**Product:** a round floor robot that vacuums and mops, with a dock that empties its dust, washes its mops, refills its water and charges it.

**Who it is for and why**
- Households with hard floors, rugs and pets, who want to touch the machine about once a week.
- Today they rinse dirty pads and empty a small bin by hand after every run.

**Robot**
- Passes under furniture with 95 mm of clearance; body at most 400 mm across; at most 4.5 kg.
- Cleans at 0.3 m/s with 6,000 Pa of suction.
- Runs 3 hours on a charge and recharges within 5 hours.
- Sweeps at least 50 mm beyond its body, for corners.
- Crosses 10 mm door thresholds.
- Holds wet pads at least 6 mm off the floor when it cleans rugs.
- Holds at least 0.35 L of dirt.

**Dock**
- At most 450 mm wide, 320 mm deep (without the cord's plug) and 400 mm high.
- At most 500 mm deep with the robot parked.
- At least 1.75 L of clean water, 1.75 L of waste water and 1 L of dust.
- 127 V mains, 850 W, on a standard IEC 60320 C13 cord.
- Water and mains stay apart, even when something leaks.

**Both**
- At most 12 kg dry, so that one person can carry the box.
- Hair, wet dust and detergent are normal.
- Emptying, filling and cleaning need no tools.

**Volume:** 60,000 a year.

**Shop and suppliers:** we are an appliance maker with our own toolroom and assembly lines. Our suppliers cover plastics, rubber, castings, sheet metal, machined and sintered parts, springs, textiles, glass, electronics, motors and pumps.

**Design reasoning**

**What has to fit under what**

Two limits fix the layout. The robot must pass under 95 mm, and the dock with the robot parked may be only 500 mm deep.

Navigation needs a laser scanner. A turret gives it a full circle, but the scanner's head and cover are 17 mm high. On a body of 85 mm that makes 102 mm, which is too much. So I sink the scanner into the nose and let it look out through a slot in the bumper, from 62 to 71 mm above the floor. From there it sees about 219 degrees, less two thin posts that tie the slot's edges together. It is blind to the rear, and the robot has to turn to look there.

A robot standing in front of a closed dock would need 289 + 351 = 640 mm. So the robot backs into a bay under the tanks, 366 mm wide and 120 mm high. Only its front 142 mm stand out.

The fan that empties the bin is 102 mm across. Behind the bay there are just 59 mm to the back of the base, so the fan goes above the bay's rear left corner with the dust bag over it. The water takes the right half. The stack ends at 348 mm.

**Driving 4 kg**

I plan on 4 kg for the robot. The steepest regular climb is the dock's own ramp, which rises 5.5 mm in 26 mm, or 12 degrees: 4 x 9.81 x sin 12 = 8.2 N. A small brushed motor gives 6 mN m. Two spur stages of 12 to 45 teeth give 14 to 1, which is 2.4 N at each 70 mm wheel before losses, and the pair would fall short on the ramp at rated torque. Three stages give 52.7 to 1. At 80% efficiency that is 0.25 N m, or 7 N a wheel and 14 N for the pair. The motor's 6,000 rpm become 114 rpm at the wheel, or 0.42 m/s, so 0.3 m/s leaves room for control.

The driver limits the current so that a blocked wheel sees 0.9 N m. At the last gear's pitch radius of 15.75 mm that is 57 N on teeth of module 0.7 and 4 mm width, roughly 50 MPa of bending. Acetal does not survive that for long. The last pair is therefore hardened sintered steel, while the first pinion and cluster stay moulded acetal and run quietly. The side brush uses the same train at a fraction of the load, so its gears are all acetal.

Each wheel sits on an arm that drops 24 mm. The arm's spring is stretched 23 mm at 0.79 N/mm, which is 18 N on a 31 mm lever and 9.4 N at the wheel, 60 mm from the pivot. The robot's weight holds the arms up on a flat floor; over an edge they follow. A caster carries the nose. A ball at the tail hangs 3.5 mm clear and takes over when the bin is full and the mops are up.

**Lifting dirt**

The roller, 40 x 156 mm, lies between the wheels on a deck that floats on its own pivots, so the mouth follows the floor rather than the chassis. Its motor rides on the deck and drives through 6.25 to 1. The guard snaps off and the roller tilts out over a tapered hexagon, so it comes out by hand when hair has to be cut off. The side brush reaches 86 mm from its own axis. Held by a screw it would need a tool, so its hub slides onto the shaft's flat and a 6 mm magnet holds it there. The floor presses it on; whether it stays when a rug's fringe tugs at it is to be tested.

The bin stands behind the roller and over it, with its filter toward the fan. A flap in its side opens to the dock's suction. At 20 V the dock's 800 W fan would draw 40 A, so I buy a mains fan and switch it with a relay.

**Wet pads**

A flat vibrating cloth is simpler to drive, but the dock would then need its own scrubber. Two 122 mm discs that turn against each other wash themselves: parked, they spin on ridges in a lift-out tray while jets wet them. Both drives sit on one carriage, lifted 8 mm by a small lead-screw motor on two 4 mm steel pins. The moving mass is about 0.5 kg with wet pads, or 5 N, and the lift is rated at 20 N.

The bay's floor is the wash basin. It falls toward a sump at the rear, where a dip tube draws the waste through a strainer. The tank is one carrier with a divider: clean water in front, waste behind. Two separate tanks would mean two handles and two trips. Two spouts with O-rings plug into a well, and a leak there drains into the basin.

**Mains beside water**

The upper base forms the roof of the bay and carries the inlet, supply, relay, pumps and fan. Its ribs and a cover make a compartment for the 127 V inlet, supply, relay and wiring; the fan has a housing of its own. Upper base and cover are flame-retardant (V0) ABS and the fan's housing is V0 polypropylene. Only 20 V reaches the dock's charging contacts. These are bronze leaves, bent 12 degrees further than they sit. On a 27 mm arm that gives about 5.5 mm of follow, and at an estimated 0.16 N/mm about 0.9 N each.

**Making and assembling 60,000**

This volume pays for steel moulds, so nearly every structural piece is moulded: ABS for most, PC-ABS for the bumper, housing and control strip, clear PC for the bin, glass-filled nylon for the wheels. Walls are mostly 2 mm in the robot and 3 mm in the dock, with about 0.5 to 1 degree of draft. Side openings are grouped so that one slide forms several. Most seals and the pads are die-cut, contacts stamped. Motors, fans, pumps, sensors, battery and supply are bought.

The gearboxes are built first. The chassis then takes caster, bumper, battery and bottom cover; most of the rest drops in from above, ending with the main board and upper housing. Roller, brush, mops and bin go in last, since the owner takes them out first. Harnesses have slack at the arms, deck and carriage. Leads with unlike supply pins get plugs of another series or pin count, so a swapped plug can't put a wrong voltage on a part.

**Against the brief**

- Robot size: met, 85 mm high (limit 95) and 351 mm across (400).
- Mass: met by estimate, 4 kg for the robot (limit 4.5) and 10 kg for both (12).
- Speed: met, with 0.42 m/s available.
- Suction: the fan is rated at 6,000 Pa. What arrives at the mouth is to be tested.
- Run time: missed at full power. The pack holds 14.4 V x 5.2 Ah = 75 Wh; with everything running it draws 5.8 A and lasts 54 minutes. Three hours need an average under 25 W, a quiet mode still to be tested. At 6,000 Pa the fan alone takes 45 W and the rest another 39 W, so lower suction is not enough by itself, and 3 x 5.8 = 17.4 Ah of cells would put the robot over 4.5 kg. So I ask the buyer: may the three hours count in a quiet mode, with lower suction and the mops at rest?
- Recharge: 5.2 Ah / 1.33 A = 3.9 hours plus the taper; to be tested against 5.
- Sweep beyond the body: met, 56 mm (at least 50), on the brush's side only.
- Threshold of 10 mm: missed as drawn. The bottom cover's seven screw heads hang at 11.6 - 2.4 = 9.2 mm and must be under 1.6 mm high. The rest is to be tested: the bumper's edge is at 13.8 mm and skids lead the caster, deck and ball up, but the raised pads, at 7 mm, drag over it, and grip decides.
- Pads off the floor: missed with a full bin. The pile springs back 1 mm of the 8, which leaves 7 mm at most; but when the tail settles 3.5 mm onto its ball, the pads' rear edge is only 3.4 mm up. The ball and its skid must sit 3 mm lower, the ball 0.5 mm clear, which leaves 7 - 0.5 x 164 / 158 = 6.5 mm, to be measured with wet pads. The ball then touches sooner at thresholds and meets the 2.5 mm front edge of the dock's ramp, so both have to be tested with it. On its way into the bay it also has to lift the tail over the basin's 8.8 mm front edge while the wheels are still on the floor: by 8.3 mm, against 5.3 mm now. How ramp and edge let it pass has to be worked out first.
- Dirt: met, about 0.41 L beside the filter and the lid's finger wells (at least 0.35).
- Dock size: met, 408 wide (limit 450), 289 deep (320) and 348 high (400); 442 deep (500) with the robot parked, to the tips of its side brush.
- Water: met, 145 x 109 x 125 mm to the full mark, or about 1.9 L of each after fittings (at least 1.75). Dust: met, a 1.25 L bag (at least 1).
- Mains: not shown. With the pumps at rest, the fan's 800 W and about 30 W for charging leave 20 W of the 850, which the fan's tolerance can use up. Charging has to pause while the fan runs, and the input be measured. The C14 inlet takes the C13 cord.
- Water apart from mains: missed as drawn. Ribs, ledge and cover part them, but a leak from the clean water's hoses can run over the bay's flat roof and under the mains cover's edge, so the roof needs a kerb there. Leaks and insulation are then to be tested.
- Care without tools: met for bin, bag, tank, tray, pads, roller and side brush. The dock's exhaust filter lies behind the screwed shell, so replacing it misses this. The shell needs a clip-on hatch at the filter, whose way past the dust hose has to be worked out. Behind the filter a fixed grille with 5 mm slots, moulded into the fan's housing, keeps fingers off the 127 V fan.
- Hair, wet dust and detergent: to be tested over the machine's life.
- Touched once a week: open. One filling leaves 1.9 / 7 = 0.27 L a day for mopping and washing; if they prove to use more, the tank must grow.

Two weak spots stay open. The robot may tip on a long 12 degree slope (on the dock's short ramp its body tilts by only about 4), so its balance has to be worked out and weight moved forward if need be. And the robot's own tank holds only about 50 mL, 5 minutes at the pump's 10 mL/min, so long mopping runs include trips to the dock; a lower flow has to be tried.

The side brush's ABS gear case carries a motor that warms up when jammed, and the two mop motors sit in ABS too. The controller has to stop them early, but that alone is not enough, since ABS burns: each of the three also gets a resettable fuse on the main board, to be rated by a stall test. The model below still lacks the lower ball and skid, the filter's hatch, the flatter screw heads and the roof's kerb. They hold up its release, and so do the fuses' ratings.

design.py (build123d, millimetres) builds the pieces and their assembly, and ends with product, the parts list, where each made piece names the folder of its shop programs. Its other words: bodies: what moves as one, the first standing still; joins: how the copies of a body hold; joints: a tree, each at 0 in the pose drawn; stops: copies that meet at the end of a range; couples: gears, screws, belts and cables; followers: pushed along until they touch; springs: their two ends; cables: drawn only; order: each copy with the way it comes from, and how far; show: about six seconds of the product at work; bends: pressed aside as the other moves; yearly: how many are made in a year; spec: the ratings, loads, sizes and flows of such a product; drives: what moves each axis; tools: tool points with their payload. Part 1 of 5:

FILE: design.py
import functools
from math import acos, atan2, cos, degrees, hypot, pi, radians, sin, sqrt, tan

from build123d import *


# ---- Robot. Its pieces are drawn about the point on the floor between the wheels, nose toward -y.
ROBOT_R, ROBOT_H = 175, 85
PARK_Y, RAMP_Z = 32, 8  # parked level, with its wheels on the dock's ramp and its pads on the tray
FLOOR_Z, FLOOR_TOP, RIM_Z = 16, 18, 24  # chassis floor and rim
NOSE_SHIFT = 4  # the chassis stands back from the bumper by its stroke
COVER_Z, COVER_TOP = 11.6, 13.6  # bottom cover
DECK_Z, DECK_TOP, SKIRT_Z, SKIRT_Y = 80.4, 82.6, 14, 38
LID_R, LID_Z, LIP_R, LIP_Z = 163, 82.8, 165, 74
ISLAND_Y, ISLAND_L, ISLAND_W, KEY_X, KEY_TRAVEL, KEY_PLAY = -60, 64, 24, 18, 0.3, 0.4
STRIP_Z, FLANGE_TOP, BUMPER_Z, BUMPER_TOP, BUMPER_END = 13.8, 15.8, 23, 81.5, 33
BUMPER_OUT, BUMPER_IN, STROKE = 174.8, 171.1, 4
SLOT_Z, SLOT_TOP, SLOT_X, POST_ANGLE = 62, 71, 161, 22
WINDOW_W, WINDOW_H, WINDOW_Z, LENS_X, WINDOW_STEP = 72, 22, 39, 26, (17.5, 2)
SCAN_Y, SCAN_Z, SHELF_Z = -126, 43, 60.4  # scanner
WHEEL_D, WHEEL_W, WHEEL_X, AXLE_Z = 70, 20, 105, 35
ARM_X, ARM_DROP = 126.5, 24  # face of the wheel's gear case; degrees of drop
WELL_X, WELL_Y = (101, 150), (-79, 40)  # wheel well
WELL_TOP, WHEEL_HOOD, HOOD_TOP = 57, (WELL_X[0], 128.5, -34, WELL_Y[1]), 73.5  # the well's roof, and the hood over the tyre
HOOK_V, HOOK_W, ANCHOR_Y = 31, 15.7, 12.3  # suspension spring
DROP_SWITCH, DROP_BLADE = (134, -43.8, WELL_TOP + 6.4), (-2.8, -0.6, 15, 27)  # the arm's blade presses the switch in the last 3 of its 24 degrees
CASTER_Y, CASTER_TRAIL, CASTER_D = -120, 8, 26
TAIL_Y, TAIL_Z = 158, 10  # a ball takes the tail when the bin is full and the mops are up
ROLLER_D, ROLLER_Z, ROLLER_X = 39.6, 19.3, (-82, 74)
DECK_X, DECK_PIVOT, DECK_ARM_X, DECK_FORK_X, DECK_DROP, DECK_FLOAT = (-86, 83), (-50, 27), 50, 59, 3, 5.5
ROLLER_LEAN = 52  # the roller's motor lies ahead of it and above
CHIMNEY, GUARD_NOSE = (-35, 35, 0, 16), (-42, 12.5)  # the guard's ramp starts above the bottom cover
BRUSH_AT, BRUSH_Z, BRUSH_LEAN, BRUSH_TURN, BRUSH_R, BRUSH_ARMS = (-105, -101), 40, 31, 168, 86, 3
TUFT_DROOP = 5  # the tufts are set this far below the wheels' tread, so the floor bends them
MOP_X, MOP_Y, PAD_D, PAD_T, PAD_SQUEEZE, MOP_LEAN, MOP_LIFT, DRIP_R = 62, 103, 122, 4, 1, 14, 8, 44
CLING_T, LIFT_SENSOR, LIFT_MAGNET_Z = 0.5, (-21, 95.5), 28.4  # hook and loop, each; the magnet and Hall sensor that read the lift
CARRIAGE_Z, CARRIAGE_TOP, GUIDE_X, GUIDE_Y, LIFT_Y, NUT_Z = 21.5, 23.5, 30, 99, 97, 27
TABLE_Z, TABLE_TOP, FAN_Y, FAN_Z, FAN_TOP, DUCT_Z, DUCT_TOP = 39, 41, 134, 43.8, 64.7, 67.5, 79
BIN_X, BIN_Y, BIN_STEP_Y, BIN_STEP_Z, BIN_TOP = 70, (-7, 81), 34, 49.5, 80  # 0.5 L
FILTER_X, FILTER_Y, FILTER_Z, FILTER_T, FILTER_H, BIN_HOOK = 45, 65, 22.4, 10.5, 55, (18, 64, 67)
BIN_WELL_Z = 56  # the well's upper half hangs from the housing, its lower half stands on the chassis
PORT_Y, PORT_Z, DUCT_R = (44, 66), (23, 45), 172.5  # emptying port
CELL_BAY, CELL_BAY_TOP, CELL_LEAD, CELL_LEAD_D = (-68, 68, -98, -59), 53.5, (-57, -72), 16  # the pack's JST VH plug passes roof and board
BOARD_Z, BOARD_T = 58.5, 1.6
WATER, WATER_Z = (76, 138, 43, 104), 58  # the robot's water tank
WATER_BARBS, BARB_Z, NIPPLE_Z = [(90, 70), (104, 74), (122, 66)], 51, 26  # feed, fill and overflow
PUMP_AT, PUMP_Z = (114, 53), 26
VALVE_X, VALVE_Y, VALVE_Z, HOMING_Z = 44, 168.3, 72, 72.5
CONTACT_X, CONTACT_Y, CONTACT_Z = 22, 166, 34
BUMP_SPRING_X, BUMP_SPRING_Y, BUMP_SPRING_Z, BUMP_SWITCH = 31, (-164, -146), 21.2, (65, -144.2)
CLIFFS = [(s * x, y, s * turn) for s in (1, -1) for x, y, turn in ((14.5, -155, 0), (129, -91, 55))]  # the front pair looks 43 ahead of the caster
WALL_SENSOR, CARPET_SENSOR, SPEAKER, POWER_SWITCH = (-160, -4), (40, -129), (62, -116), (-105, 56)
MAGNETS = [(s * x, y) for s in (1, -1) for x, y in ((115, -20), (60, 125))]

# ---- Gear trains: u runs from the motor to the output, w along the shafts
MODULE, PINION_N, WHEEL_N, ROLLER_PINION_N, ROLLER_GEAR_N = 0.7, 12, 45, 18, 30
STAGE = MODULE * (PINION_N + WHEEL_N) / 2
STEP_UP = WHEEL_N / PINION_N
ARM_L = 3 * STAGE
ROLLER_STAGES = (MODULE * (ROLLER_PINION_N + WHEEL_N) / 2, MODULE * (PINION_N + ROLLER_GEAR_N) / 2)
ROLLER_L = sum(ROLLER_STAGES)
PLANES = (3, 7.6, 12.2)
CASE_H, ROLLER_CASE_H, CASE_WALL = 17.2, 12.6, 2
CASE_SCREWS = [(-12.6, 0), (2.5 * STAGE, 16.4), (2.5 * STAGE, -16.4)]
ROLLER_CASE_SCREWS = [(-12.6, 0), (7, 15), (7, -15)]
ROLLER_EARS = [(26, 23.5), (15, -22.5)]
BRUSH_EARS = [(2, -22), (ARM_L - 4, -23)]
MOTOR_SCREW_V = 8
SHAFT_D, SHAFT_FLAT, COLLAR_D, HUB_WEB = 6, 5, 7, 1.6
SHAFT_TAP, SHAFT_DRILL = (2.5, 5), (2.05, 6.5)  # diameter and depth, for the screw that keeps the hub on
SHAFT_W, ROLLER_SHAFT_W = (-17.7, -10.2, 6.2, 12.2, 16.8), (-14, -7.6, 2.8, 7.2)  # ends, flats and collar

# ---- Dock, drawn about the middle of its front edge on the floor.
DOCK_X, DOCK_Y, DOCK_R, SHELL_Z, SHELL_TOP, SHELL_WALL, SHELL_DRAFT = 204, (-1, 287), 22, 130, 338, 3, 0.55
BASE_X, BASE_BACK, BASE_WALL, SEAM_Z, BAY_R, BAY_TOP = 198.6, 274, 3, 68, 183, 120.5
ROOF_TOP, LEDGE_TOP, CEILING_Z = BAY_TOP + BASE_WALL, SEAM_Z + BASE_WALL, SHELL_TOP - SHELL_WALL
STRIPE_X, STRIPE_TOP_W, STRIPE_STEM_W, STRIPE_FORK_Z = -31, 146, 20.5, 266
SHELL_GATE = (26.6, 152)  # a pad for the sprue, under the tank's rim
TROUGH, TROUGH_DEPTH = (-73, 9, 20), 9
INSERT_Y, INSERT_Z = (98, 131), (47, 64)
VENT_Y, VENT_Z, VENT_PITCH, VENT_ROWS = 28, 138, 5.6, 8
CORD_NOTCHES = ((145, 162), (218, 226), (281, 289))
CONSOLE, CONSOLE_STEP_Y, CONSOLE_TOP, FRAME_TOP = (-195, -86, 12, 282), 55, SHELL_TOP + 7.5, SHELL_TOP + 5
KEY_BOARD_AT, KEY_BOARD_Z, DOCK_KEY_X, LAMP_X = (-140.5, 32), SHELL_TOP - 7, 36.5, (-13.5, -4.5, 4.5, 13.5)
DOCK_KEYS = [(KEY_BOARD_AT[0] + s * DOCK_KEY_X, KEY_BOARD_AT[1]) for s in (-1, 1)]
BAG_HINGE, BAG_LUG_X = (270.5, SHELL_TOP + 7.4), (-182, -99)
BAG_TAILS, BAG_TAIL_L, BAG_OPEN = [(BAG_LUG_X[0] + 4.3, BAG_LUG_X[0] + 20.3), (BAG_LUG_X[1] - 20.3, BAG_LUG_X[1] - 4.3)], 9.5, 100  # two tails swing down against the frame and stop the lid 8 from its axis
TANK_RIM, TANK_RIM_TOP, TANK_HINGE, TANK_LUG_X = (21, 194, 14, 266), SHELL_TOP + 4.6, (261.5, SHELL_TOP + 7), (71, 144)
BAG_CATCHES, TANK_CATCHES = [(x, 59.8) for x in (-152, -129)], [(x, 19.8) for x in (75, 140)]  # magnets that draw the lids onto their seals
HANDLE_AT, HANDLE_BACK, HANDLE_T, HANDLE_GRIP = (133, SHELL_TOP + 4.9), 269, 4, 8
TANK_BAY, TANK_BAY_Z, TANK_Z, TANK_DIVIDER_Y = (30, 185, 24, 256), 152, 168, 140
TANK_PORTS, WELL_DRAIN, TANK_FULL_Z = [(107.5, 88), (107.5, 228)], (62, 234), 296  # clean and waste water, 2 L of each
FLOATS, FLOAT_RISE = [(70, TANK_Z + 5), (190, TANK_FULL_Z - 18)], 10  # (y, z) on the tank's left wall: clean water low, waste water full
BAG_BAY, BAG_BAY_Z = (-189, -92, 70, 261), 240
INNER_WALL = 3  # of the tank, its well, the bag chamber and the fan housing
STOP_ANGLE, FIN_X, FIN_Y = 55, 75, 180  # ribs and fins that seat the parked robot
RISER_AT, RISER_D, RISER_Z = (-168, 146), 33, (60, 168)
BAG_PORT, BAG_SENSOR, COLLAR = (-155, 295), (-138, 315), (23, 25, 72.4, 74.4)  # (x, z) in the chamber's front wall; half the width and height of the bag's collar, and its faces
DOCK_FAN_AT, DOCK_FAN_Z = (-124, 206), 130
DUST_WAY, DUST_WAY_Z, DOCK_PORT_Y = (66, 166), 25, (71, 103)
DOCK_PUMPS = [(114, 246), (146, 228), (174, 204)]  # waste, wash and refill
DOCK_BOARD_AT, DOCK_BOARD_Z, SUPPLY_AT, RELAY_AT, INLET_AT = (20, 246), 92, (-148, 245), (-131, 207), (-68, 106)
LEAF_Y, HOSE_Z = 222, 15
SPRAY_X, PROBE_X, DRAIN_X, PROBE_Z = 44, -26, 26, 6.5  # in the bay's wall, beside the waste water's dip tube
BASIN_Y, BASIN_Z, DAM_Z, SUMP, SUMP_Z = (65, 215), (4.8, 2.6), 8.8, (-17, 17, 197, 216), 1.8  # the bay's floor is the wash basin, and falls to a sump
MAINS_X, MAINS_POST, FAN_LEADS = -47, (DOCK_FAN_AT[0] - 33, DOCK_FAN_AT[1] - 33), (DOCK_FAN_AT[0] + 46, DOCK_FAN_AT[1])  # the walls of the mains compartment
HOSE_WAYS = [(96, 218), (118, 204)]

# ---- Sockets on the boards: (x, y, turn)
MAIN_SOCKETS = {
    "battery": (-35.5, -72, 270), "power switch": (-41, -58.5, 180), "fan": (-60, -58.5, 180),  # entered from the side
    "charge": (-26, -51, 0), "lift": (-17.5, -51, 0), "lift sensor": (-8, -51, 0), "homing": (4, -51, 0), "right mop": (17, -51, 0), "roller": (50, -51, 0), "left mop": (59.5, -51, 0), "pump": (68, -51, 0),
    "wall": (-70.5, -75, 90), "side brush": (-49, -85, 0), "obstacle": (-25, -96, 0), "scanner": (15, -96, 0), "carpet": (25.5, -96, 0), "speaker": (49, -85, 0),
    **{f"{side} {name}": (s * x, y, turn) for side, s in (("left", 1), ("right", -1)) for name, (x, y, turn) in
       {"wheel": (77, -67.5, 90), "drop": (70.5, -66, 90), "side cliff": (67.5, -85, 0), "bumper": (58, -85, 0), "front cliff": (35.5, -96, 0)}.items()}}
DOCK_SOCKETS = {"supply": (-54, 6, 90), "relay": (-54, -6, 90), "keys": (-38, 19, 0), "bag": (-41, -19, 0), "beacon": (-26, -19, 0), "contacts": (-4, -19, 0), "tray": (24, -19, 0), "clean level": (33, -19, 0), "waste level": (42, -19, 0),
                "waste pump": (56, 10, 90), "wash pump": (56, 0, 90), "refill pump": (56, -10, 90)}
KEY_SOCKET = (0, 6.5, 0)

# ---- Screws: thread-forming 2.9 in pilots of 2.3, and 2.2 in pilots of 1.75
PILOT, CLEAR, BOSS_D, SMALL_PILOT, SMALL_CLEAR = 2.3, 3.3, 6.6, 1.75, 2.5
HOUSING_SCREWS, HOUSING_SEAT = [(s * x, y) for s in (1, -1) for x, y in ((158.5, 14), (95, 128), (30, -37), (28.5, -106))], 60
SHELF_SCREWS, SHELF_SEAT = [(s * x, y) for s in (1, -1) for x, y in ((58, -95), (118, -74))], 77.4
WELL_SCREWS = [(112, -83.5), (155.5, -36), (155.5, 29)]
BOARD_SCREWS = [(s * 77, y) for s in (1, -1) for y in (-83, -52)]
SCAN_SCREWS = [(s * x, y) for s in (1, -1) for x, y in ((31, -116), (19, -146))]
EYE_SCREWS, EYE_Z = [(42, -152), (-42, -152)], 29.2
TABLE_SCREWS = [(s * x, y) for s in (1, -1) for x, y in ((17, 86), (37, 141))]
DUCT_SCREWS = [(36, 120), (-36, 120)]
NUT_SCREWS = [(8.5, LIFT_Y), (-8.5, LIFT_Y)]
WATER_SCREWS = [(88, 36), (146, 60)]
PUMP_SCREWS = [(PUMP_AT[0] + s * 27, PUMP_AT[1]) for s in (1, -1)]
PORT_SCREWS = [(-84, 36), (-140, 74)]
DECK_KEEPERS = [(DECK_FORK_X, -44.2, 29.4), (-DECK_FORK_X, -44.2, 29.4), (-94.5, 6, 30.1)]
BUMPER_PEGS = [(0, -156), (157.5, -18), (-157.5, -18)]
COVER_SCREWS = [(s * x, y) for s in (1, -1) for x, y in ((86, -66), (44, -104))]
BUMPER_SCREWS = [(169.3 * sin(radians(a)), -169.3 * cos(radians(a))) for a in (-90, -45, -15, 15, 45, 90)]
BASE_SCREWS = [(s * x, y) for s in (1, -1) for x, y in ((190, 50), (184, 182), (90, 264))]
DUST_WAY_SCREWS = [(-189.3, DUST_WAY[0]), (-156, DUST_WAY[1])]
TANK_BAY_POSTS, TANK_POST_TOP = [(45, 40), (170, 40), (45, 190), (170, 243)], TANK_BAY_Z + 10
TANK_BAY_SCREWS = [(x, y) for x in (TANK_BAY[0] - 3.5, TANK_BAY[1] + 3.5) for y in (60, 220)]
CONSOLE_SCREWS = [(x, BAG_BAY[2] - 8) for x in (-180, -101)] + [(x, BAG_BAY[3] + 8) for x in (-150, -131)]
KEY_BOARD_SCREWS = [(KEY_BOARD_AT[0] + s * 24, KEY_BOARD_AT[1]) for s in (1, -1)]
DOCK_FAN_SCREWS = [(DOCK_FAN_AT[0] + a * 33, DOCK_FAN_AT[1] + b * 33) for a, b in ((1, -1), (1, 1), (-1, -1))]
BAG_BAY_ANGLES = (270, 142)
BAG_BAY_SCREWS = [(DOCK_FAN_AT[0] + 61 * cos(radians(a)), DOCK_FAN_AT[1] + 61 * sin(radians(a))) for a in BAG_BAY_ANGLES]
DOCK_BOARD_SCREWS = [(DOCK_BOARD_AT[0] + a * 58, DOCK_BOARD_AT[1] + b * 18.5) for a in (1, -1) for b in (1, -1)]
SUPPLY_SCREWS, SUPPLY_Z = [(SUPPLY_AT[0] + a * 34, SUPPLY_AT[1] + b * 19) for a in (1, -1) for b in (1, -1)], 80
RELAY_SCREWS = [(RELAY_AT[0] + s * 20, RELAY_AT[1]) for s in (1, -1)]
MAINS_SCREWS = [(-182, 205), (-100, 228)]

ROBOT = Pos(0, PARK_Y, RAMP_Z)
ARMS = [Plane((s * ARM_X, -ARM_L, AXLE_Z), (0, 1, 0), (s, 0, 0)).location for s in (1, -1)]
BRUSH_DRIVE = Pos(*BRUSH_AT, BRUSH_Z) * Rot(0, 0, 180 - BRUSH_LEAN) * Pos(-ARM_L, 0, 0)
ROLLER_DRIVE = Plane((DECK_X[1], 0, ROLLER_Z), (0, 1, 0), (1, 0, 0)).location * Rot(0, 0, -ROLLER_LEAN) * Pos(-ROLLER_L, 0, 0)
MOP_DRIVES = [Pos(s * MOP_X, MOP_Y, CARRIAGE_TOP) * Rot(0, 0, 90 - s * (90 + MOP_LEAN)) for s in (1, -1)]
MOP_SCREWS = [(u, v) for u in (-8, 25) for v in (9, -9)]
BRUSH_SCREWS = [tuple((BRUSH_DRIVE * Pos(u, v)).position)[:2] for u, v in BRUSH_EARS]
SIDEWAYS = Plane.YZ.location  # a sketch in (y, z), extruded along x
FRONTWAYS = Plane.XZ.location  # a sketch in (x, z), extruded along -y
OVER = Rot(180, 0, 0)


# ---- Sketches and features
def outline(*corners):
    """A face through corners (x, y) or (x, y, radius)."""
    face = Face(Wire.make_polygon([c[:2] for c in corners]))
    for c in corners:
        if len(c) > 2 and c[2]:
            face = face.fillet_2d(c[2], [min(face.vertices(), key=lambda v: hypot(v.X - c[0], v.Y - c[1]))])
    return face if face.normal_at().Z > 0 else -face


def rect(x0, x1, y0, y1, r=0, grow=0):
    (x0, x1), (y0, y1), r = sorted((x0, x1)), sorted((y0, y1)), r and r + grow
    return outline((x0 - grow, y0 - grow, r), (x1 + grow, y0 - grow, r), (x1 + grow, y1 + grow, r), (x0 - grow, y1 + grow, r))


def disc(d, x=0, y=0):
    return Face(Wire.make_circle(d / 2, Plane((x, y, 0))))


def hull(*circles):
    """The outline round a row of circles (u, radius) on the x axis."""
    leans = [acos((a[1] - b[1]) / (b[0] - a[0])) for a, b in zip(circles, circles[1:])]
    on = lambda c, t: (c[0] + c[1] * cos(t), c[1] * sin(t))
    first, last = circles[0], circles[-1]
    edges = [Edge.make_three_point_arc(on(first, leans[0]), on(first, pi), on(first, -leans[0])), Edge.make_three_point_arc(on(last, leans[-1]), on(last, 0), on(last, -leans[-1]))]
    for s in (1, -1):
        edges += [Edge.make_line(on(a, s * t), on(b, s * t)) for a, b, t in zip(circles, circles[1:], leans)]
        edges += [Edge.make_three_point_arc(on(c, s * t), on(c, s * (t + u) / 2), on(c, s * u)) for c, t, u in zip(circles[1:], leans, leans[1:])]
    face = Face(Wire(edges))
    return face if face.normal_at().Z > 0 else -face


def oval(length, width, x=0, y=0):
    return Pos(x, y) * hull(((width - length) / 2, width / 2), ((length - width) / 2, width / 2))


def pad(sketch, z0, z1, draft=1.0):
    """The sketch at z0, extruded to z1 and narrowing by draft on the way; a negative draft widens it."""
    solids = []
    for face in sketch.faces():
        solid = Solid.extrude(Pos(0, 0, z0) * face, (0, 0, z1 - z0))
        sides = [f for f in solid.faces() if abs(f.normal_at().Z) < 0.5]
        solids.append(solid.draft(sides, Plane((0, 0, z0), z_dir=(0, 0, z1 - z0)), draft) if draft else solid)
    return solids[0] if len(solids) == 1 else Compound(solids)


def block(x0, x1, y0, y1, z0, z1, r=0, draft=0):
    return pad(rect(x0, x1, y0, y1, r), z0, z1, draft)


def rib(x0, x1, y0, y1, top, root, draft=0.7):
    """A rib of that size at its free edge, thickening toward its root."""
    return pad(rect(x0, x1, y0, y1), top, root, -draft)


def peg(d, z0, z1, x=0, y=0, draft=0):
    """A round of diameter d at z0 that runs to z1, narrowing by draft."""
    base, high = Plane((x, y, z0), (1, 0, 0), (0, 0, z1 - z0)), abs(z1 - z0)
    return Solid.make_cone(d / 2, d / 2 - high * tan(radians(draft)), high, base) if draft else Solid.make_cylinder(d / 2, high, base)


def pin_x(d, x0, x1, y, z, draft=0):
    return SIDEWAYS * peg(d, x0, x1, y, z, draft)


def pin_y(d, y0, y1, x, z, draft=0):
    return FRONTWAYS * peg(d, -y0, -y1, x, z, draft)


def across_x(sketch, x0, x1, draft=0):
    return SIDEWAYS * pad(sketch, x0, x1, draft)


def across_y(sketch, y0, y1, draft=0):
    return FRONTWAYS * pad(sketch, -y0, -y1, draft)


def turned(*corners):
    """A profile of (radius, z) revolved about z."""
    return Solid.revolve(FRONTWAYS * outline(*corners), 360, Axis.Z)


def rounded(solid, radius, end=-1):
    """The solid with the rim of its top (or, with end 0, its bottom) face rounded."""
    solid = solid.solid()
    return solid.fillet(radius, solid.faces().sort_by(Axis.Z)[end].outer_wire().edges())


def join(*solids):
    add([s for shape in solids for s in shape.solids()])


def cut(*solids):
    add([s for shape in solids for s in shape.solids()], mode=Mode.SUBTRACT)


def holes(d, places, z0, z1, draft=0):
    return [peg(d, z0, z1, x, y, draft) for x, y, *_ in places]


def posts(places, top, root, d=BOSS_D):
    return holes(d, places, top, root, -0.6)


def pilots(places, top, under=None, d=PILOT, depth=9.5):
    """Pilot holes in posts; a tall post is cored from the far face of its wall."""
    way = 1 if under is None or under < top else -1
    found = holes(d + 0.1, places, top + way, top - way * depth, 0.52)
    if under is not None and abs(top - under) > depth + 4:
        found += holes(3.6, places, top - way * (depth + 1.5), under - way * 0.5, -0.6)
    return found


def pair(x, y=0):
    return [(x, y), (-x, y)]


def both(shape):
    return [shape, shape.mirror(Plane.YZ)]


def seat(sketch, floor, mouth, land=5):
    """A straight land that grips or guides, and a drafted lead from there to the mouth."""
    way = 1 if mouth > floor else -1
    if abs(mouth - floor) <= land:
        return pad(sketch, floor, mouth, 0)
    return pad(sketch, floor, floor + way * land, 0) + pad(sketch, floor + way * land, mouth, -0.55)


def d_bore(floor, mouth, grip=0.05):
    """A light press on the 6 mm shaft with its flat."""
    return seat(disc(SHAFT_D - grip) & rect(-4, SHAFT_FLAT - SHAFT_D / 2 - 0.4 * grip, -4, 4), floor, mouth)


def teeth(count, shift):
    """Involute teeth of 20 degrees, one of them on +x."""
    pitch, press = MODULE * count / 2, radians(20)
    base, tip, root = pitch * cos(press), pitch + MODULE * (1 + shift), pitch - MODULE * (1.25 - shift)
    involute = lambda a: tan(a) - a
    half = lambda r: (MODULE * (pi / 2 + 2 * shift * tan(press)) - 0.06) / (2 * pitch) + involute(press) - involute(acos(min(base / r, 1)))
    start = max(base + 0.01, root)
    radii = [start + (tip - start) * f for f in (0, 0.15, 0.4, 0.7, 1)]
    at = lambda r, a: Vector(r * cos(a), r * sin(a))
    edges = []
    for k in range(count):
        mid, step = 2 * pi * k / count, 2 * pi / count
        edges += [Edge.make_spline([at(r, mid + s * half(r)) for r in radii]) for s in (1, -1)]
        edges.append(Edge.make_line(at(tip, mid - half(tip)), at(tip, mid + half(tip))))
        left, right = at(start, mid + half(start)), at(start, mid + step - half(start))
        edges.append(Edge.make_three_point_arc(left, at(root, mid + step / 2), right) if start > root else Edge.make_line(left, right))
    return Face(Wire(edges))


# ---- Robot: chassis and covers
def nose(grow=0):
    return disc(2 * (169.5 + grow), 0, NOSE_SHIFT)


def well_outline(grow=0):
    return rect(*WELL_X, *WELL_Y, 3.5, grow)


def bin_plan(grow=0):
    return rect(-BIN_X, BIN_X, *BIN_Y, 8, grow)


def bin_well_wall():
    """The lower half of the bin's well: highest under the air duct, and open for the emptying duct."""
    top, front = DUCT_Z - 1.5, BIN_STEP_Y - 0.2
    wall = pad((bin_plan(1.4) - bin_plan(0.1)) & rect(-90, 90, front - 1.4, 90), top, FLOOR_TOP, -0.7)
    wall -= [*both(block(43.2, 90, 0, 90, BIN_WELL_Z - 0.5, top + 1, draft=-1)), block(-90, -60, PORT_Y[0] - 3.4, PORT_Y[1] + 3.4, FLOOR_TOP, top, draft=-0.6)]
    return [wall, rib(-BIN_X - 0.6, BIN_X + 0.6, front - 1.3, front, BIN_STEP_Z - 0.5, FLOOR_TOP)]


def make_chassis():
    plan = lambda grow: nose(grow) & disc(2 * (172.2 + grow))
    spring_y, switch_x, switch_y = BUMP_SPRING_Y[1], *BUMP_SWITCH
    mirrored = lambda places: [(s * x, y) for s in (1, -1) for x, y in places]
    tall = [(HOUSING_SCREWS, HOUSING_SEAT), (mirrored(WELL_SCREWS), AXLE_Z), (BOARD_SCREWS, BOARD_Z), (SCAN_SCREWS, SCAN_Z), (EYE_SCREWS, EYE_Z), (TABLE_SCREWS, TABLE_Z), (WATER_SCREWS, WATER_Z), (BRUSH_SCREWS, BRUSH_Z + CASE_H - CASE_WALL)]
    tall += [([(x, y)], top) for x, y, top in DECK_KEEPERS]
    low = PUMP_SCREWS + PORT_SCREWS
    contacts, guides = mirrored([(CONTACT_X, CONTACT_Y)]), mirrored([(GUIDE_X, GUIDE_Y)])
    drips = mirrored([(MOP_X, MOP_Y + DRIP_R)]) + WATER_BARBS[2:]
    skid = across_x(outline((TAIL_Y - 34, FLOOR_Z), (TAIL_Y - 11.4, 5), (TAIL_Y - 11.2, FLOOR_Z)), -2, 2) & block(-1, 1, 0, 200, 5, FLOOR_Z, draft=-0.6)  # leads the ball over a threshold
    with BuildPart() as chassis:
        join(pad(plan(0), FLOOR_Z, RIM_Z))
        cut(pad(plan(-1.9), RIM_Z, FLOOR_TOP))
        # gaps in the rim for the bumper's lugs and bosses, the skirt's ends and the emptying duct
        cut(*both(block(22, 74, -180, -140, RIM_Z, FLOOR_TOP, draft=1)), block(-180, -150, 36, 76, RIM_Z, FLOOR_TOP, draft=1))
        cut(*[pad(Pos(x, y + STROKE / 2) * Rot(0, 0, 90) * oval(8.4 + STROKE, 8.4), FLOOR_Z, RIM_Z + 1, -1) for x, y in BUMPER_SCREWS])
        cut(*both(block(BUMP_SPRING_X - 6, BUMP_SPRING_X + 9, -180, -159.3, FLOOR_Z, RIM_Z + 1, draft=-1)), *both(block(switch_x - 7, switch_x + 7, -180, -149.4, FLOOR_Z, RIM_Z + 1, draft=-1)), *both(block(158, 180, 36.5, 42, FLOOR_Z, RIM_Z + 1, draft=-1)))
        # wheel wells, battery bay and caster well
        join(*both(pad(well_outline(), AXLE_Z, FLOOR_Z, -0.6)), pad(rect(*CELL_BAY, 2, 2), FLOOR_Z, CELL_BAY_TOP + 2, 0.7), peg(52, FLOOR_Z, 33, 0, CASTER_Y, 1), peg(9.6, 33, 40, 0, CASTER_Y, 1))
        join(peg(23.2, FLOOR_Z, TAIL_Z, 0, TAIL_Y, 1), peg(21.6, FLOOR_TOP, TAIL_Z + 11.2, 0, TAIL_Y, 1), skid, pad(disc(2 * DUCT_R) & rect(-180, -150, PORT_Y[0] - 1.6, PORT_Y[1] + 3), FLOOR_Z, FLOOR_TOP, 0))
        cut(*both(pad(well_outline(-2), AXLE_Z, FLOOR_TOP, 0.6)), pad(rect(*CELL_BAY, 2), FLOOR_Z, CELL_BAY_TOP, 0.7), peg(48, FLOOR_Z, 31, 0, CASTER_Y, 1), seat(disc(5.2, 0, CASTER_Y), 40, 30), seat(disc(18.1, 0, TAIL_Y), TAIL_Z + 9.5, TAIL_Z))
        cut(*both(block(WELL_X[0] + 2.4, WELL_X[1] - 2.4, -63.3, WELL_Y[1] - 4, FLOOR_Z - 1, FLOOR_TOP + 1)), block(DECK_X[0] - 1.2, 100.4, -31, 30.5, FLOOR_Z - 1, FLOOR_TOP + 1, 2))
        cut(*both(pin_x(31.2, 99, 105, -ARM_L, AXLE_Z)), *both(pin_x(8.3, 146, 152, -ARM_L, AXLE_Z)), peg(CELL_LEAD_D, 50, 57, *CELL_LEAD))
        # posts, forks, channels and pockets
        join(*[p for places, top in tall for p in posts(places, top, FLOOR_TOP)], *posts(low, PUMP_Z, FLOOR_TOP), *posts(contacts, CONTACT_Z, FLOOR_TOP, 5.4))
        join(*both(rib(DECK_FORK_X - 1.5, DECK_FORK_X + 1.5, -55, -46, 29.4, FLOOR_TOP)), *both(rib(CONTACT_X - 5, CONTACT_X + 5, 171, 173.4, CONTACT_Z - 0.8, FLOOR_Z, 0.55)),
             *both(rib(CONTACT_X - 0.7, CONTACT_X + 0.7, CONTACT_Y + 2, 171.5, CONTACT_Z - 0.8, FLOOR_TOP)), *both(block(CONTACT_X - 4.5, CONTACT_X + 4.5, 168, 172, FLOOR_Z, FLOOR_TOP)),
             *both(pad(rect(BUMP_SPRING_X - 4.9, BUMP_SPRING_X + 4.9, -157, spring_y + 1.8) - rect(BUMP_SPRING_X - 3.4, BUMP_SPRING_X + 3.4, -158, spring_y + 0.1), 26, FLOOR_TOP, -0.7)),
             *holes(1.9, mirrored([(switch_x + s * 3.25, switch_y) for s in (1, -1)]), FLOOR_TOP, 23.5),
             *bin_well_wall(), *both(rib(KEY_X - 0.8, KEY_X + 0.8, -68, -60, BOARD_Z, CELL_BAY_TOP + 1)),
             *[web for x, y in WELL_SCREWS for web in both(rib(WELL_X[1] - 0.6, x - 2.4, y - 1, y + 1, AXLE_Z - 1, FLOOR_TOP) if x > WELL_X[1] else rib(x - 1.6, x + 1.6, y + 2.4, WELL_Y[0] + 0.6, AXLE_Z - 1, FLOOR_TOP))],
             *[Pos(x, y) * Rot(0, 0, turn) * pad(rect(-9.4, 9.4, -5.4, 5.4, 1.5), 24, FLOOR_TOP, -1) for x, y, turn in CLIFFS],
             Pos(*WALL_SENSOR) * pad(rect(-5.4, 5.4, -7.4, 7.4, 1.5), 26, FLOOR_TOP, -1), peg(15, 24, FLOOR_TOP, *CARPET_SENSOR, -1), peg(23, 22, FLOOR_TOP, *SPEAKER, -1),
             *posts(guides, CARRIAGE_Z, FLOOR_TOP, 8.4), *holes(7, guides, FLOOR_Z, 14.6, 1), *holes(3.2, drips, NIPPLE_Z, FLOOR_TOP, -1),
             *holes(6.2, BUMPER_PEGS + COVER_SCREWS, FLOOR_Z, COVER_TOP, 1), *holes(6, BUMPER_PEGS + COVER_SCREWS, 23, FLOOR_TOP, -1))
        cut(*[p for places, top in tall for p in pilots(places, top, FLOOR_Z)], *pilots(low, PUMP_Z, depth=8.5), *pilots(contacts, CONTACT_Z, FLOOR_Z, SMALL_PILOT, 14.5),
            *pilots(BUMPER_PEGS + COVER_SCREWS, COVER_TOP, 23, depth=8.2), *holes(4.06, guides, CARRIAGE_Z + 1, 15.8), *holes(1.9, drips, FLOOR_Z - 1, NIPPLE_Z + 1, 0.52),
            *both(across_x(Pos(*DECK_PIVOT) * (disc(4.7) + outline((-2.35, 0), (2.35, 0), (2.5, 4), (-2.5, 4))), DECK_FORK_X - 4, DECK_FORK_X + 4)),
            *[Pos(x, y) * Rot(0, 0, turn) * s for x, y, turn in CLIFFS for s in (seat(rect(-8.06, 8.06, -4.06, 4.06), FLOOR_TOP, 25, 3), block(-6.5, 6.5, -3, 3, FLOOR_Z - 1, 19))],
            Pos(*WALL_SENSOR) * seat(rect(-4.06, 4.06, -6.06, 6.06), FLOOR_TOP, 27, 3), seat(disc(12.1, *CARPET_SENSOR), FLOOR_TOP, 25, 3), peg(10, FLOOR_Z - 1, 19, *CARPET_SENSOR), peg(20.1, FLOOR_TOP, 23, *SPEAKER), peg(16, FLOOR_Z - 1, 19, *SPEAKER),
            peg(13, FLOOR_Z - 1, 19, *BRUSH_AT), *holes(15, mirrored([(MOP_X, MOP_Y)]), FLOOR_Z - 1, 19))
    return chassis.part


def make_bottom_cover():  # closes the battery bay and keeps the bumper on its pegs
    side = [(170, -170), (170, -9), (147.5, -9), (147.5, -59, 3), (102, -59, 2), (102, GUARD_NOSE[0] - 2)]
    plan = (nose(-5.5) + (nose(-0.5) & rect(-170, 170, -76, -9))) & outline(*side, *[(-c[0], *c[1:]) for c in side[::-1]])
    skid = across_x(outline((-157, COVER_Z), (CASTER_Y - 10, 5, 12), (CASTER_Y + 12, COVER_Z)), 24, 30) & block(26, 28, -170, -90, COVER_Z, 4, draft=1)  # lifts the caster onto a threshold
    with BuildPart() as cover:
        join(pad(plan, COVER_TOP, COVER_Z, 10), pad(disc(10, *BUMPER_PEGS[0]), COVER_TOP, COVER_Z, 10), *both(skid))
        cut(peg(48, COVER_Z, COVER_TOP, 0, CASTER_Y), peg(13, COVER_Z, COVER_TOP, *BRUSH_AT), peg(12, COVER_Z, COVER_TOP, *CARPET_SENSOR), *holes(CLEAR, BUMPER_PEGS + COVER_SCREWS, COVER_Z, COVER_TOP),
            *[Pos(x, y) * Rot(0, 0, turn) * block(-7, 7, -9, 3, COVER_Z, COVER_TOP, 1.5) for x, y, turn in CLIFFS],
            *[pad(oval(13, 2, SPEAKER[0], SPEAKER[1] + k * 4.5), COVER_Z, COVER_TOP, 0) for k in (-1, 0, 1)])
    return cover.part


def housing_ports():
    """Openings in the skirt, by the way their side cores leave."""
    rear = [across_y(rect(x, x + 3, 46, 62, 1.2), 169, 230) for x in range(4, 35, 6)] + [pin_y(14.1, 160, 230, VALVE_X, VALVE_Z), across_y(rect(-11, 11, HOMING_Z - 4, HOMING_Z + 4, 2), 168, 230)]
    rear += both(across_y(rect(CONTACT_X - 6, CONTACT_X + 6, 5, 38, 1.5), 169, 230))
    return {"+Y": rear, "-X": [across_x(rect(*PORT_Y, *PORT_Z, 3), -157, -230)]}


def bin_well(grow=0, floor=BIN_WELL_Z):
    """The upper half of the bin's well, with room for the lid's latches."""
    latches = rect(-BIN_X - 4.4, BIN_X + 4.4, BIN_HOOK[0] - 8.4, BIN_HOOK[0] + 8.4, 1, 0.9 + grow)
    return pad(rect(-BIN_X, BIN_X, BIN_Y[0] + 0.6, BIN_Y[1], 8, 0.9 + grow) + latches, DECK_Z + 1 if grow else LID_Z, floor, 0.6)


def make_upper_housing():
    rear = lambda r, y: disc(2 * r) & rect(-200, 200, y, 200)
    wells = [(HOUSING_SCREWS, HOUSING_SEAT), (SHELF_SCREWS, SHELF_SEAT)]
    with BuildPart() as housing:
        join(rounded(pad(rear(ROBOT_R, SKIRT_Y), SKIRT_Z, 84, 0.6), 1), peg(2 * LIP_R, LIP_Z, DECK_TOP, draft=1))
        cut(peg(2 * LID_R + 1.4, DECK_TOP, 85, draft=-1), pad(rear(ROBOT_R - 2.2, SKIRT_Y + 2), SKIRT_Z, DECK_Z, 0.6), peg(327, SKIRT_Z, DECK_Z, draft=0.6))
        join(bin_well(1.6) - block(-44, 44, 70, 90, DECK_Z, BIN_WELL_Z, draft=-1))  # open for the air duct
        join(*[p for places, floor in wells for p in holes(9.4, places, floor, DECK_Z + 1, -0.7)], *holes(11.6, MAGNETS, 76.2, DECK_Z + 1, -1), Pos(*POWER_SWITCH) * pad(rect(-13, 13, -10, 10, 3), 75, DECK_Z + 1, -1))
        cut(*[p for places, floor in wells for p in holes(6.2, places, floor + 2, 83, -0.7) + holes(CLEAR, places, floor - 1, floor + 3)],
            *holes(8.8, MAGNETS, 79.4, 83, -1), *holes(6.1, MAGNETS, 77.4, 80),
            Pos(*POWER_SWITCH) * pad(rect(-11.2, 11.2, -8.2, 8.2, 1.2), 77, 83, -1), Pos(*POWER_SWITCH) * block(-9.7, 9.7, -6.5, 6.5, 74, 78),
            block(-14, 14, -170, 8 - LID_R, DECK_TOP - 1, 83, 3, -10),  # room for a fingertip under the lid
            bin_well(0, BIN_WELL_Z - 1), pad(oval(ISLAND_L, ISLAND_W, 0, ISLAND_Y), DECK_Z - 1, 83, 0))
        cut(*[p for ports in housing_ports().values() for p in ports])
    return housing.part


def make_top_lid():
    with BuildPart() as lid:
        join(rounded(peg(2 * LID_R, LID_Z, ROBOT_H, draft=1), 1.2), *holes(8.4, MAGNETS, LID_Z, 79.4, 1))
        cut(pad(oval(ISLAND_L, ISLAND_W, 0, ISLAND_Y), LID_Z, ROBOT_H, -3), *holes(6.1, MAGNETS, 79, 81.4))
    return lid.part


def make_button_island():
    keys = [(s * KEY_X, 0) for s in (1, -1)]
    with BuildPart() as island:
        join(pad(oval(ISLAND_L + 6, ISLAND_W + 6), 78.8, DECK_Z), pad(oval(ISLAND_L - 0.2, ISLAND_W - 0.2), DECK_Z, DECK_Z + 0.6, 10), rounded(pad(oval(ISLAND_L - 5, ISLAND_W - 5), DECK_Z, 83.6), 0.8))
        cut(pad(oval(ISLAND_L - 8.2, ISLAND_W - 8.2), 78.8, 82), *holes(10.4, keys, 81, 84), *holes(1.2, [(-3, 0), (3, 0)], 81, 84))  # the small holes are the microphone's
    return island.part


def make_robot_key():
    with BuildPart() as key:
        join(turned((0, 65.1), (1.7, 65.1), (1.9, 79.3), (3, 79.3), (3, 80.6), (6.2, 80.6), (6.2, 82 - KEY_PLAY), (5, 82 - KEY_PLAY), (4.9, 83.8, 0.5), (0, 83.8)))
    return key.part


def make_key_guide():  # stuck under the island, it guides the keys and keeps them in
    with BuildPart() as guide:
        join(block(-ISLAND_L / 2, ISLAND_L / 2, -ISLAND_W / 2, ISLAND_W / 2, 0, 0.8, 10))
        cut(*holes(4.2, pair(KEY_X), 0, 0.8), block(-7, 7, -4, 4, 0, 0.8, 3))
    return guide.part


def scan_field(grow):
    """What the scanner overlooks: the nose, ahead of a V that wraps behind it."""
    wedge = outline((0, SCAN_Y + 2 + grow), (-200, SCAN_Y + 73 + grow), (-200, -200), (200, -200), (200, SCAN_Y + 73 + grow))
    return wedge + disc(46 + 2 * grow, 0, SCAN_Y)


def make_scan_deck():
    with BuildPart() as deck:
        join(pad(scan_field(2) & nose(-0.5), SHELF_Z, SLOT_Z, 0), pad((scan_field(2) - scan_field(0)) & disc(324), SLOT_Z, DECK_Z, 0.6),
             *[pad(Pos(x, y - 2) * Rot(0, 0, 90) * oval(11, 7), SHELF_Z, SLOT_Z, 0) for x, y in SHELF_SCREWS], *holes(6.4, SHELF_SCREWS, SLOT_Z, SHELF_SEAT, 0.7))
        cut(peg(43, SHELF_Z, SLOT_Z, 0, SCAN_Y), *pilots(SHELF_SCREWS, SHELF_SEAT, depth=14.5), *holes(7, [(s * 112, -104) for s in (1, -1)], SLOT_Z, SLOT_Z - 0.8, 20))
    return deck.part


def bumper_ring(outer, inner):
    return (disc(2 * outer) - disc(2 * inner)) & rect(-200, 200, -200, BUMPER_END)


def window_outline(grow=0):
    """The obstacle window, which steps down between the optics."""
    x, z, (step_x, step_z) = WINDOW_W / 2, WINDOW_H / 2, WINDOW_STEP
    return rect(-x, x, step_z - z, z, 6.5, grow) + rect(-step_x, step_x, -z, 0, 0, grow)


def bumper_ports():
    slot = across_y(rect(-SLOT_X, SLOT_X, SLOT_Z, SLOT_TOP, 1.5), -58, -200, -0.1)
    window = across_y(Pos(0, WINDOW_Z) * window_outline(), -164, -200, -1)
    ledges = across_y(Pos(0, WINDOW_Z) * rect(-WINDOW_W / 2, WINDOW_W / 2, -WINDOW_H / 2, WINDOW_H / 2, 6, 0.2), -164, -200, -1) - peg(2 * BUMPER_OUT - 3.4, BUMPER_Z, BUMPER_TOP)
    return {"-Y": [slot, window, ledges], "-X": [across_x(rect(WALL_SENSOR[1] - 4, WALL_SENSOR[1] + 4, 38, 54, 2), -168, -200, -1)]}  # the wall sensor's window


def make_bumper():
    with BuildPart() as bumper:
        join(rounded(pad(bumper_ring(BUMPER_OUT, BUMPER_IN), BUMPER_Z, BUMPER_TOP, 0.52), 0.9), *holes(5.6, BUMPER_SCREWS, BUMPER_Z, 26.5, 1), *holes(5.6, BUMPER_SCREWS, BUMPER_Z, FLANGE_TOP, 1))
        cut(*pilots(BUMPER_SCREWS, FLANGE_TOP, 26.5, SMALL_PILOT, 9.2), *[p for ports in bumper_ports().values() for p in ports])
    return bumper.part

def make_bumper_strip():
    spring_y, switch_x = BUMP_SPRING_Y[0], BUMP_SWITCH[0]
    (_, peg_y), (side_x, side_y) = BUMPER_PEGS[:2]
    with BuildPart() as strip:
        join(pad(bumper_ring(175.7, 165), FLANGE_TOP, STRIP_Z, 12), pad(bumper_ring(175.7, 172.9), FLANGE_TOP, BUMPER_Z),
             block(-7, 7, -168, peg_y + 5.8, STRIP_Z, FLANGE_TOP, 2), *both(block(side_x - 6.2, 168, side_y - 11, side_y + 6.5, STRIP_Z, FLANGE_TOP, 2)),
             *both(rib(BUMP_SPRING_X - 4.5, BUMP_SPRING_X + 3.5, spring_y - 2, spring_y - 0.1, 25, FLANGE_TOP)), *both(rib(switch_x - 6, switch_x + 6, -155.8, -153.8, 22.6, FLANGE_TOP)),
             *both(block(switch_x - 6.2, switch_x + 6.2, -156.4, -153.6, STRIP_Z, FLANGE_TOP)))
        cut(*holes(SMALL_CLEAR, BUMPER_SCREWS, STRIP_Z, FLANGE_TOP), *[pad(Pos(x, y - STROKE / 2) * rect(-3.3, 3.3, -3.1 - STROKE / 2, 3.1 + STROKE / 2, 2), STRIP_Z, FLANGE_TOP, 0) for x, y in BUMPER_PEGS])
    return strip.part


def make_slot_post():
    face, heel, low, top = 1 - BUMPER_OUT, -BUMPER_IN - 0.35, SLOT_Z - 0.15, SLOT_TOP + 0.15
    with BuildPart() as post:
        join(pad(outline((face, low), (heel, low), (heel, low - 3), (heel + 1.3, low - 3), (heel + 1.3, top + 3), (heel - 0.08, top + 3), (heel - 0.08, top), (face, top)), -1.1, 1.1, 0))
    return post.part


def make_obstacle_window():
    with BuildPart() as window:
        join(pad(window_outline(-0.4), 0, 2, 2))
        cut(*holes(15.2, [(s * LENS_X, 0) for s in (1, -1)], 0, 2))
    return window.part


# ---- Robot: gear trains
def make_pinion():
    with BuildPart() as pinion:
        join(pad(teeth(PINION_N, 0.3), 0, 4.8, 0))
        cut(peg(2.26, 0, 4.8))
    return pinion.part


def make_roller_pinion():
    with BuildPart() as pinion:
        join(pad(teeth(ROLLER_PINION_N, 0.3), 0, 4.6, 0))
        cut(peg(2.26, 0, 4.6), peg(7.6, 4.6, 3.2, draft=2))
    return pinion.part


def make_cluster_gear():
    with BuildPart() as gear:
        join(pad(teeth(WHEEL_N, -0.3), 0, 4, 0), pad(teeth(PINION_N, 0.3), 4, 9, 0))
        cut(peg(2.2, 0, 9), pad(disc(25) - disc(6), 0, 1.9, 2))
    return gear.part


def make_output_gear():
    with BuildPart() as gear:
        join(pad(teeth(WHEEL_N, -0.3), 0, 4, 0), peg(10, 4, 4.6))
        cut(d_bore(0, 4.6), pad(disc(25) - disc(10.4), 4, 2.1, 2))
    return gear.part


def make_wheel_cluster():
    """The wheels' last stage is sintered steel, hardened: at the drivers' current limit its teeth carry 57 N. Its pores are filled with oil, so the bore is its own bush."""
    with BuildPart() as gear:
        join(pad(teeth(WHEEL_N, -0.3), 0, 4, 0), pad(teeth(PINION_N, 0.3), 4, 9, 0))
        cut(peg(2.1, 0, 9), pad(disc(25) - disc(9), 0, 1, 10))
    return gear.part


def make_wheel_gear():
    """The bore has room for what the quench moves it; the shaft's flat drives, and retaining compound takes up the play."""
    with BuildPart() as gear:
        join(pad(teeth(WHEEL_N, -0.3), 0, 4, 0), peg(12, 4, 4.6, draft=10))
        cut(d_bore(0, 4.6, grip=-0.1))
    return gear.part


def make_roller_gear():
    with BuildPart() as gear:
        join(pad(teeth(ROLLER_GEAR_N, -0.3), 0.2, 4.2, 0), peg(10, 0, 0.2))
        cut(d_bore(0, 4.2))
    return gear.part


def shaft(ends, flats, collar=None):
    (z0, z1), r = ends, SHAFT_D / 2
    step = [(r, collar[0]), (COLLAR_D / 2, collar[0]), (COLLAR_D / 2, collar[1]), (r, collar[1])] if collar else []
    join(turned((0, z0), (r - 0.4, z0), (r, z0 + 0.4), *step, (r, z1 - 0.4), (r - 0.4, z1), (0, z1)))
    cut(*[block(SHAFT_FLAT - r, 5, -4, 4, a, b) for a, b in flats], *[peg(d, z0, z0 + deep) for d, deep in (SHAFT_TAP, SHAFT_DRILL)])


def make_output_shaft():
    start, flat, under, over, end = SHAFT_W
    with BuildPart() as part:
        shaft((start, end), [(start, flat), (over, end)], (under, over))
    return part.part


def make_roller_shaft():
    start, flat, over, end = ROLLER_SHAFT_W
    with BuildPart() as part:
        shaft((start, end), [(start, flat), (over, end)])
    return part.part


def case_outline(grow=0, roller=False):
    return hull((0, 16.2 + grow), (ROLLER_STAGES[0], 19 + grow), (ROLLER_L, 13.6 + grow)) if roller else hull((0, 16.2 + grow), (STAGE, 19 + grow), (ARM_L, 19 + grow))


def gear_case(roller=False):
    """The tub of a gear train: the motor's face, bosses for pins and screws, and the tube of the output's bushes."""
    high, screws, out = (ROLLER_CASE_H, ROLLER_CASE_SCREWS, ROLLER_L) if roller else (CASE_H, CASE_SCREWS, ARM_L)
    pins = [(ROLLER_STAGES[0], 2.45, 0.9)] if roller else [(STAGE, PLANES[0] - 0.2, 1), (2 * STAGE, PLANES[1] - 0.2, 2.3)]
    low, top = (-5.4, 2.6) if roller else (-8, 4)
    seats = [seat(disc(9.91, out), top, low, 1.5)] if roller else [seat(disc(9.91, out), low + 4, low, 1), seat(disc(9.91, out), top - 4, top, 1), peg(9, low, top, out, 0, 0.6)]
    join(pad(case_outline(0, roller), high, 0, 0.7))
    cut(pad(case_outline(-1.8, roller), high, CASE_WALL, 0.7))
    join(*posts(screws, high, CASE_WALL, 4.6), *[peg(5.6, CASE_WALL, face, u, 0, 1) for u, face, _ in pins], peg(14, 0, low, out, 0, 1), peg(14, CASE_WALL, top, out, 0, 1))
    cut(*pilots(screws, high, d=SMALL_PILOT, depth=high - 2), *[seat(disc(2.06, u), end, 8, 2) for u, _, end in pins], *seats, peg(10.1, 0, CASE_WALL), *holes(2.8, [(0, s * MOTOR_SCREW_V) for s in (1, -1)], 0, CASE_WALL))


def gear_cover(roller=False):
    high, screws = (ROLLER_CASE_H, ROLLER_CASE_SCREWS) if roller else (CASE_H, CASE_SCREWS)
    pins = [(ROLLER_STAGES[0], 11.8, 13.5)] if roller else [(STAGE, PLANES[0] + 9.2, 17.2), (2 * STAGE, PLANES[1] + 9.2, 18.3)]
    join(pad(case_outline(0, roller), high, high + CASE_WALL, 2), *[peg(5.6, high, face, u, 0, 1) for u, face, _ in pins])
    cut(*holes(SMALL_CLEAR, screws, high, high + CASE_WALL), *[peg(2.06, face, end, u) for u, face, end in pins])


@functools.cache
def make_left_wheel_arm():
    with BuildPart() as arm:
        gear_case()
        # the motor's sleeve is the inner trunnion; its rib keeps the arm from moving inward
        join(peg(32, 0, -23, draft=0.8), peg(30.9, -23, -26, draft=1), block(-1.2, 1.2, 15, 18.7, CASE_H - 3, -23, draft=0.6), pad(outline((-5, 15), (-4, HOOK_V + 4, 2), (4, HOOK_V + 4, 2), (7, 15.5)), CASE_H, CASE_H - 3, 1))
        join(block(*DROP_BLADE, CASE_H - 3, 4, draft=0.6))
        cut(peg(27.9, 0, -26, draft=-0.7), peg(3, 13, CASE_H, 0.5, HOOK_V))
    return arm.part


def make_right_wheel_arm():
    with BuildPart() as arm:
        join(make_left_wheel_arm().mirror(Plane.XZ))
    return arm.part


def make_arm_cover():
    with BuildPart() as cover:
        gear_cover()
        join(peg(12, CASE_H + 2, 21.2, draft=2), peg(8, 21.2, 24))  # the outer trunnion
        cut(peg(4.4, CASE_H, 22.4, draft=1))
    return cover.part


def make_brush_case():
    with BuildPart() as case:
        gear_case()
        join(*[pad(Pos(u, v + 2) * Rot(0, 0, 90) * oval(11, 7) - case_outline(-1), CASE_H - CASE_WALL, CASE_H, 0) for u, v in BRUSH_EARS])
        cut(*holes(CLEAR, BRUSH_EARS, CASE_H - CASE_WALL, CASE_H))
    return case.part


def make_brush_cover():
    with BuildPart() as cover:
        gear_cover()
    return cover.part


def make_roller_case():
    with BuildPart() as case:
        gear_case(True)
        join(*[pad(Pos(u, v * 0.9) * Rot(0, 0, 90) * oval(11, 6.4) - case_outline(-1, True), ROLLER_CASE_H - CASE_WALL, ROLLER_CASE_H, 0) for u, v in ROLLER_EARS])
        cut(*holes(SMALL_CLEAR, ROLLER_EARS, ROLLER_CASE_H - CASE_WALL, ROLLER_CASE_H))
    return case.part


def make_roller_cover():
    with BuildPart() as cover:
        gear_cover(True)
    return cover.part


# ---- Robot: wheels and caster
def anchor_window():
    """The steel that forms the nose of the spring's anchor comes through the roof here."""
    return block(ARM_X + HOOK_W - 2.2, ARM_X + HOOK_W + 2.2, ANCHOR_Y + 3.8, ANCHOR_Y + 7.9, WELL_TOP - 2, AXLE_Z + HOOK_V + 1, draft=2)


@functools.cache
def make_left_wheel_housing():
    (switch_x, switch_y, _), (rest_x, rest_y), spring_x, spring_z, ceiling = DROP_SWITCH, SHELF_SCREWS[1], ARM_X + HOOK_W, AXLE_Z + HOOK_V, WELL_TOP - 2
    slot = outline((130, -65.6), (144.4, -65.6), (144.4, -43.4), (140, -43.4), (140, -50), (130, -50))  # for the arm's lug and blade
    pocket = rect(switch_x - 4.4, switch_x + 4.4, switch_y - 4.6, switch_y + 3) - rect(switch_x - 3, switch_x + 3, switch_y - 5, switch_y + 1.6) - rect(switch_x - 1.5, switch_x + 1.5, switch_y, switch_y + 4)
    with BuildPart() as housing:
        join(pad(well_outline(), AXLE_Z, WELL_TOP, 0.6), pad(rect(*WHEEL_HOOD, 3.5, -0.25), WELL_TOP, HOOD_TOP, 0.6), *[pad(Pos(x, y) * Rot(0, 0, 0 if x > WELL_X[1] else -90) * Pos(-2, 0) * oval(11, 7), AXLE_Z, AXLE_Z + 2, 0) for x, y in WELL_SCREWS])
        cut(pad(well_outline(-2), AXLE_Z, ceiling, 0.6), pad(rect(*WHEEL_HOOD, 3.5, -2.25), ceiling, HOOD_TOP - 2, 0.6), pad(slot, ceiling, WELL_TOP, 0))
        # on the roof, in the open: the spring's anchor with its gusset, the pocket of the wheel-drop switch and a rest for the scan deck; under it, the arm's top stop
        join(block(spring_x - 1.6, spring_x + 1.6, ANCHOR_Y, ANCHOR_Y + 7.2, WELL_TOP, spring_z + 4.5, draft=0.6), across_x(outline((-6, WELL_TOP), (ANCHOR_Y + 1, spring_z - 3.6), (ANCHOR_Y + 1, WELL_TOP)), 140, 145) & block(spring_x - 1, spring_x + 1, -10, 20, WELL_TOP, spring_z, draft=0.6),
             pad(pocket, WELL_TOP, WELL_TOP + 8, 0.6), rib(rest_x - 6, rest_x + 6, rest_y - 2, rest_y - 0.4, SHELF_Z, WELL_TOP), rib(130, 146, -3, -1, AXLE_Z + 19, ceiling))
        cut(anchor_window(), *holes(CLEAR, WELL_SCREWS, AXLE_Z, AXLE_Z + 2), pin_x(31.2, 99, 105, -ARM_L, AXLE_Z), pin_x(8.3, 146, 152, -ARM_L, AXLE_Z))
    return housing.part


def make_right_wheel_housing():
    with BuildPart() as housing:
        join(make_left_wheel_housing().mirror(Plane.YZ))
    return housing.part


def make_wheel():
    floor = SHAFT_W[0] + ARM_X - WHEEL_X
    with BuildPart() as wheel:
        join(turned((0, 0), (30, 0), (29.8, WHEEL_W), (28.2, WHEEL_W), (28, 2), (5.4, 2), (5.3, 11.2), (0, 11.2)), *[Rot(0, 0, a) * rib(5, 28.5, -0.6, 0.6, 8, 2) for a in range(30, 360, 60)])
        cut(d_bore(floor, 12), peg(2.8, 0, floor), peg(5.6, floor - HUB_WEB, 0, draft=-1))
    return wheel.part


def make_tyre():
    lugs = 20
    with BuildPart() as tyre:
        join(peg(WHEEL_D - 4, 0, WHEEL_W))
        for z0, z1, turn in ((0, WHEEL_W / 2, 90), (WHEEL_W / 2, WHEEL_W, 90 + 180 / lugs)):
            lug = pad(disc(WHEEL_D) & rect(32, 36, -2.4, 2.4), z0, z1, 0)
            join(*[Rot(0, 0, turn + k * 360 / lugs) * lug for k in range(lugs)])
        cut(peg(57.4, 0, WHEEL_W, draft=degrees(0.2 / WHEEL_W)))  # stretched onto the rim
    return tyre.part


def caster_ports():
    return {"+X": [pin_x(2.96, -12, 40, -CASTER_TRAIL, CASTER_D / 2)]}


def make_caster_fork():
    with BuildPart() as fork:
        cheek = across_x(outline((-15, 28), (-12, 9, 3), (-4, 9, 3), (6, 28)), 7, 11) & block(7.3, 10, -20, 10, 28, 8, draft=0.7)
        join(pad(rect(-10, 10, -15, 6, 0), 27, 30.6), *both(cheek))
        cut(peg(4.96, 26, 31), *caster_ports()["+X"])
    return fork.part


def make_caster_wheel():
    with BuildPart() as wheel:
        r = CASTER_D / 2
        join(turned((1.6, -7), (3.6, -7), (3.7, -1, 0.5), (r - 2.8, -1, 0.5), (r - 2.9 + 0.25, -7), (r - 1, -7), (r, -2, 6), (r, 2, 6), (r - 1, 7), (r - 2.65, 7), (r - 2.8, 1, 0.5), (3.7, 1, 0.5), (3.6, 7), (1.6, 7)))
    return wheel.part


STEM_PROFILE, STEM_GROOVE = [(0, 0), (3.5, 0), (3.8, 0.3), (3.8, 1), (2.5, 1), (2.5, 16.2), (2.2, 16.5), (0, 16.5)], (4, 14.2, 14.95)  # groove for DIN 6799 4


def make_caster_stem():
    d, z0, z1 = STEM_GROOVE
    with BuildPart() as stem:
        join(turned(*STEM_PROFILE))
        cut(pad(disc(8) - disc(d), z0, z1, 0))
    return stem.part


# ---- Robot: roller deck and side brush
GUARD_Z, GUARD_TOP, SKID_Z, HOOK_X, HOOK_TIP = 5.5, 7.5, 0.7, (-34, 34), 24.2
DECK_TAB, TAB_Z, DECK_PLATE_Z = (-90.3, DECK_X[0] + 1, 3, 9), 21.1, 19.6
MOUTH = (ROLLER_X[0] - 0.5, ROLLER_X[1] + 0.5, -16.5, 16.5)


def deck_ports():
    return {"+X": [block(DECK_X[1], 130, -45, 35, GUARD_TOP, 60), pin_x(14.2, 78, 84, 0, ROLLER_Z)]}


def deck_arm_blade():
    return block(DECK_ARM_X - 1.6, DECK_ARM_X + 1.6, -60, 0, GUARD_TOP, 40, draft=0.6)


def deck_end_walls():
    return block(DECK_X[0], DECK_X[1] + 5, -30, 30, GUARD_TOP, 60, draft=0.6), block(DECK_X[1] - 4.2, DECK_X[1] + 5, -50, 50, GUARD_TOP, 60, draft=0.6)
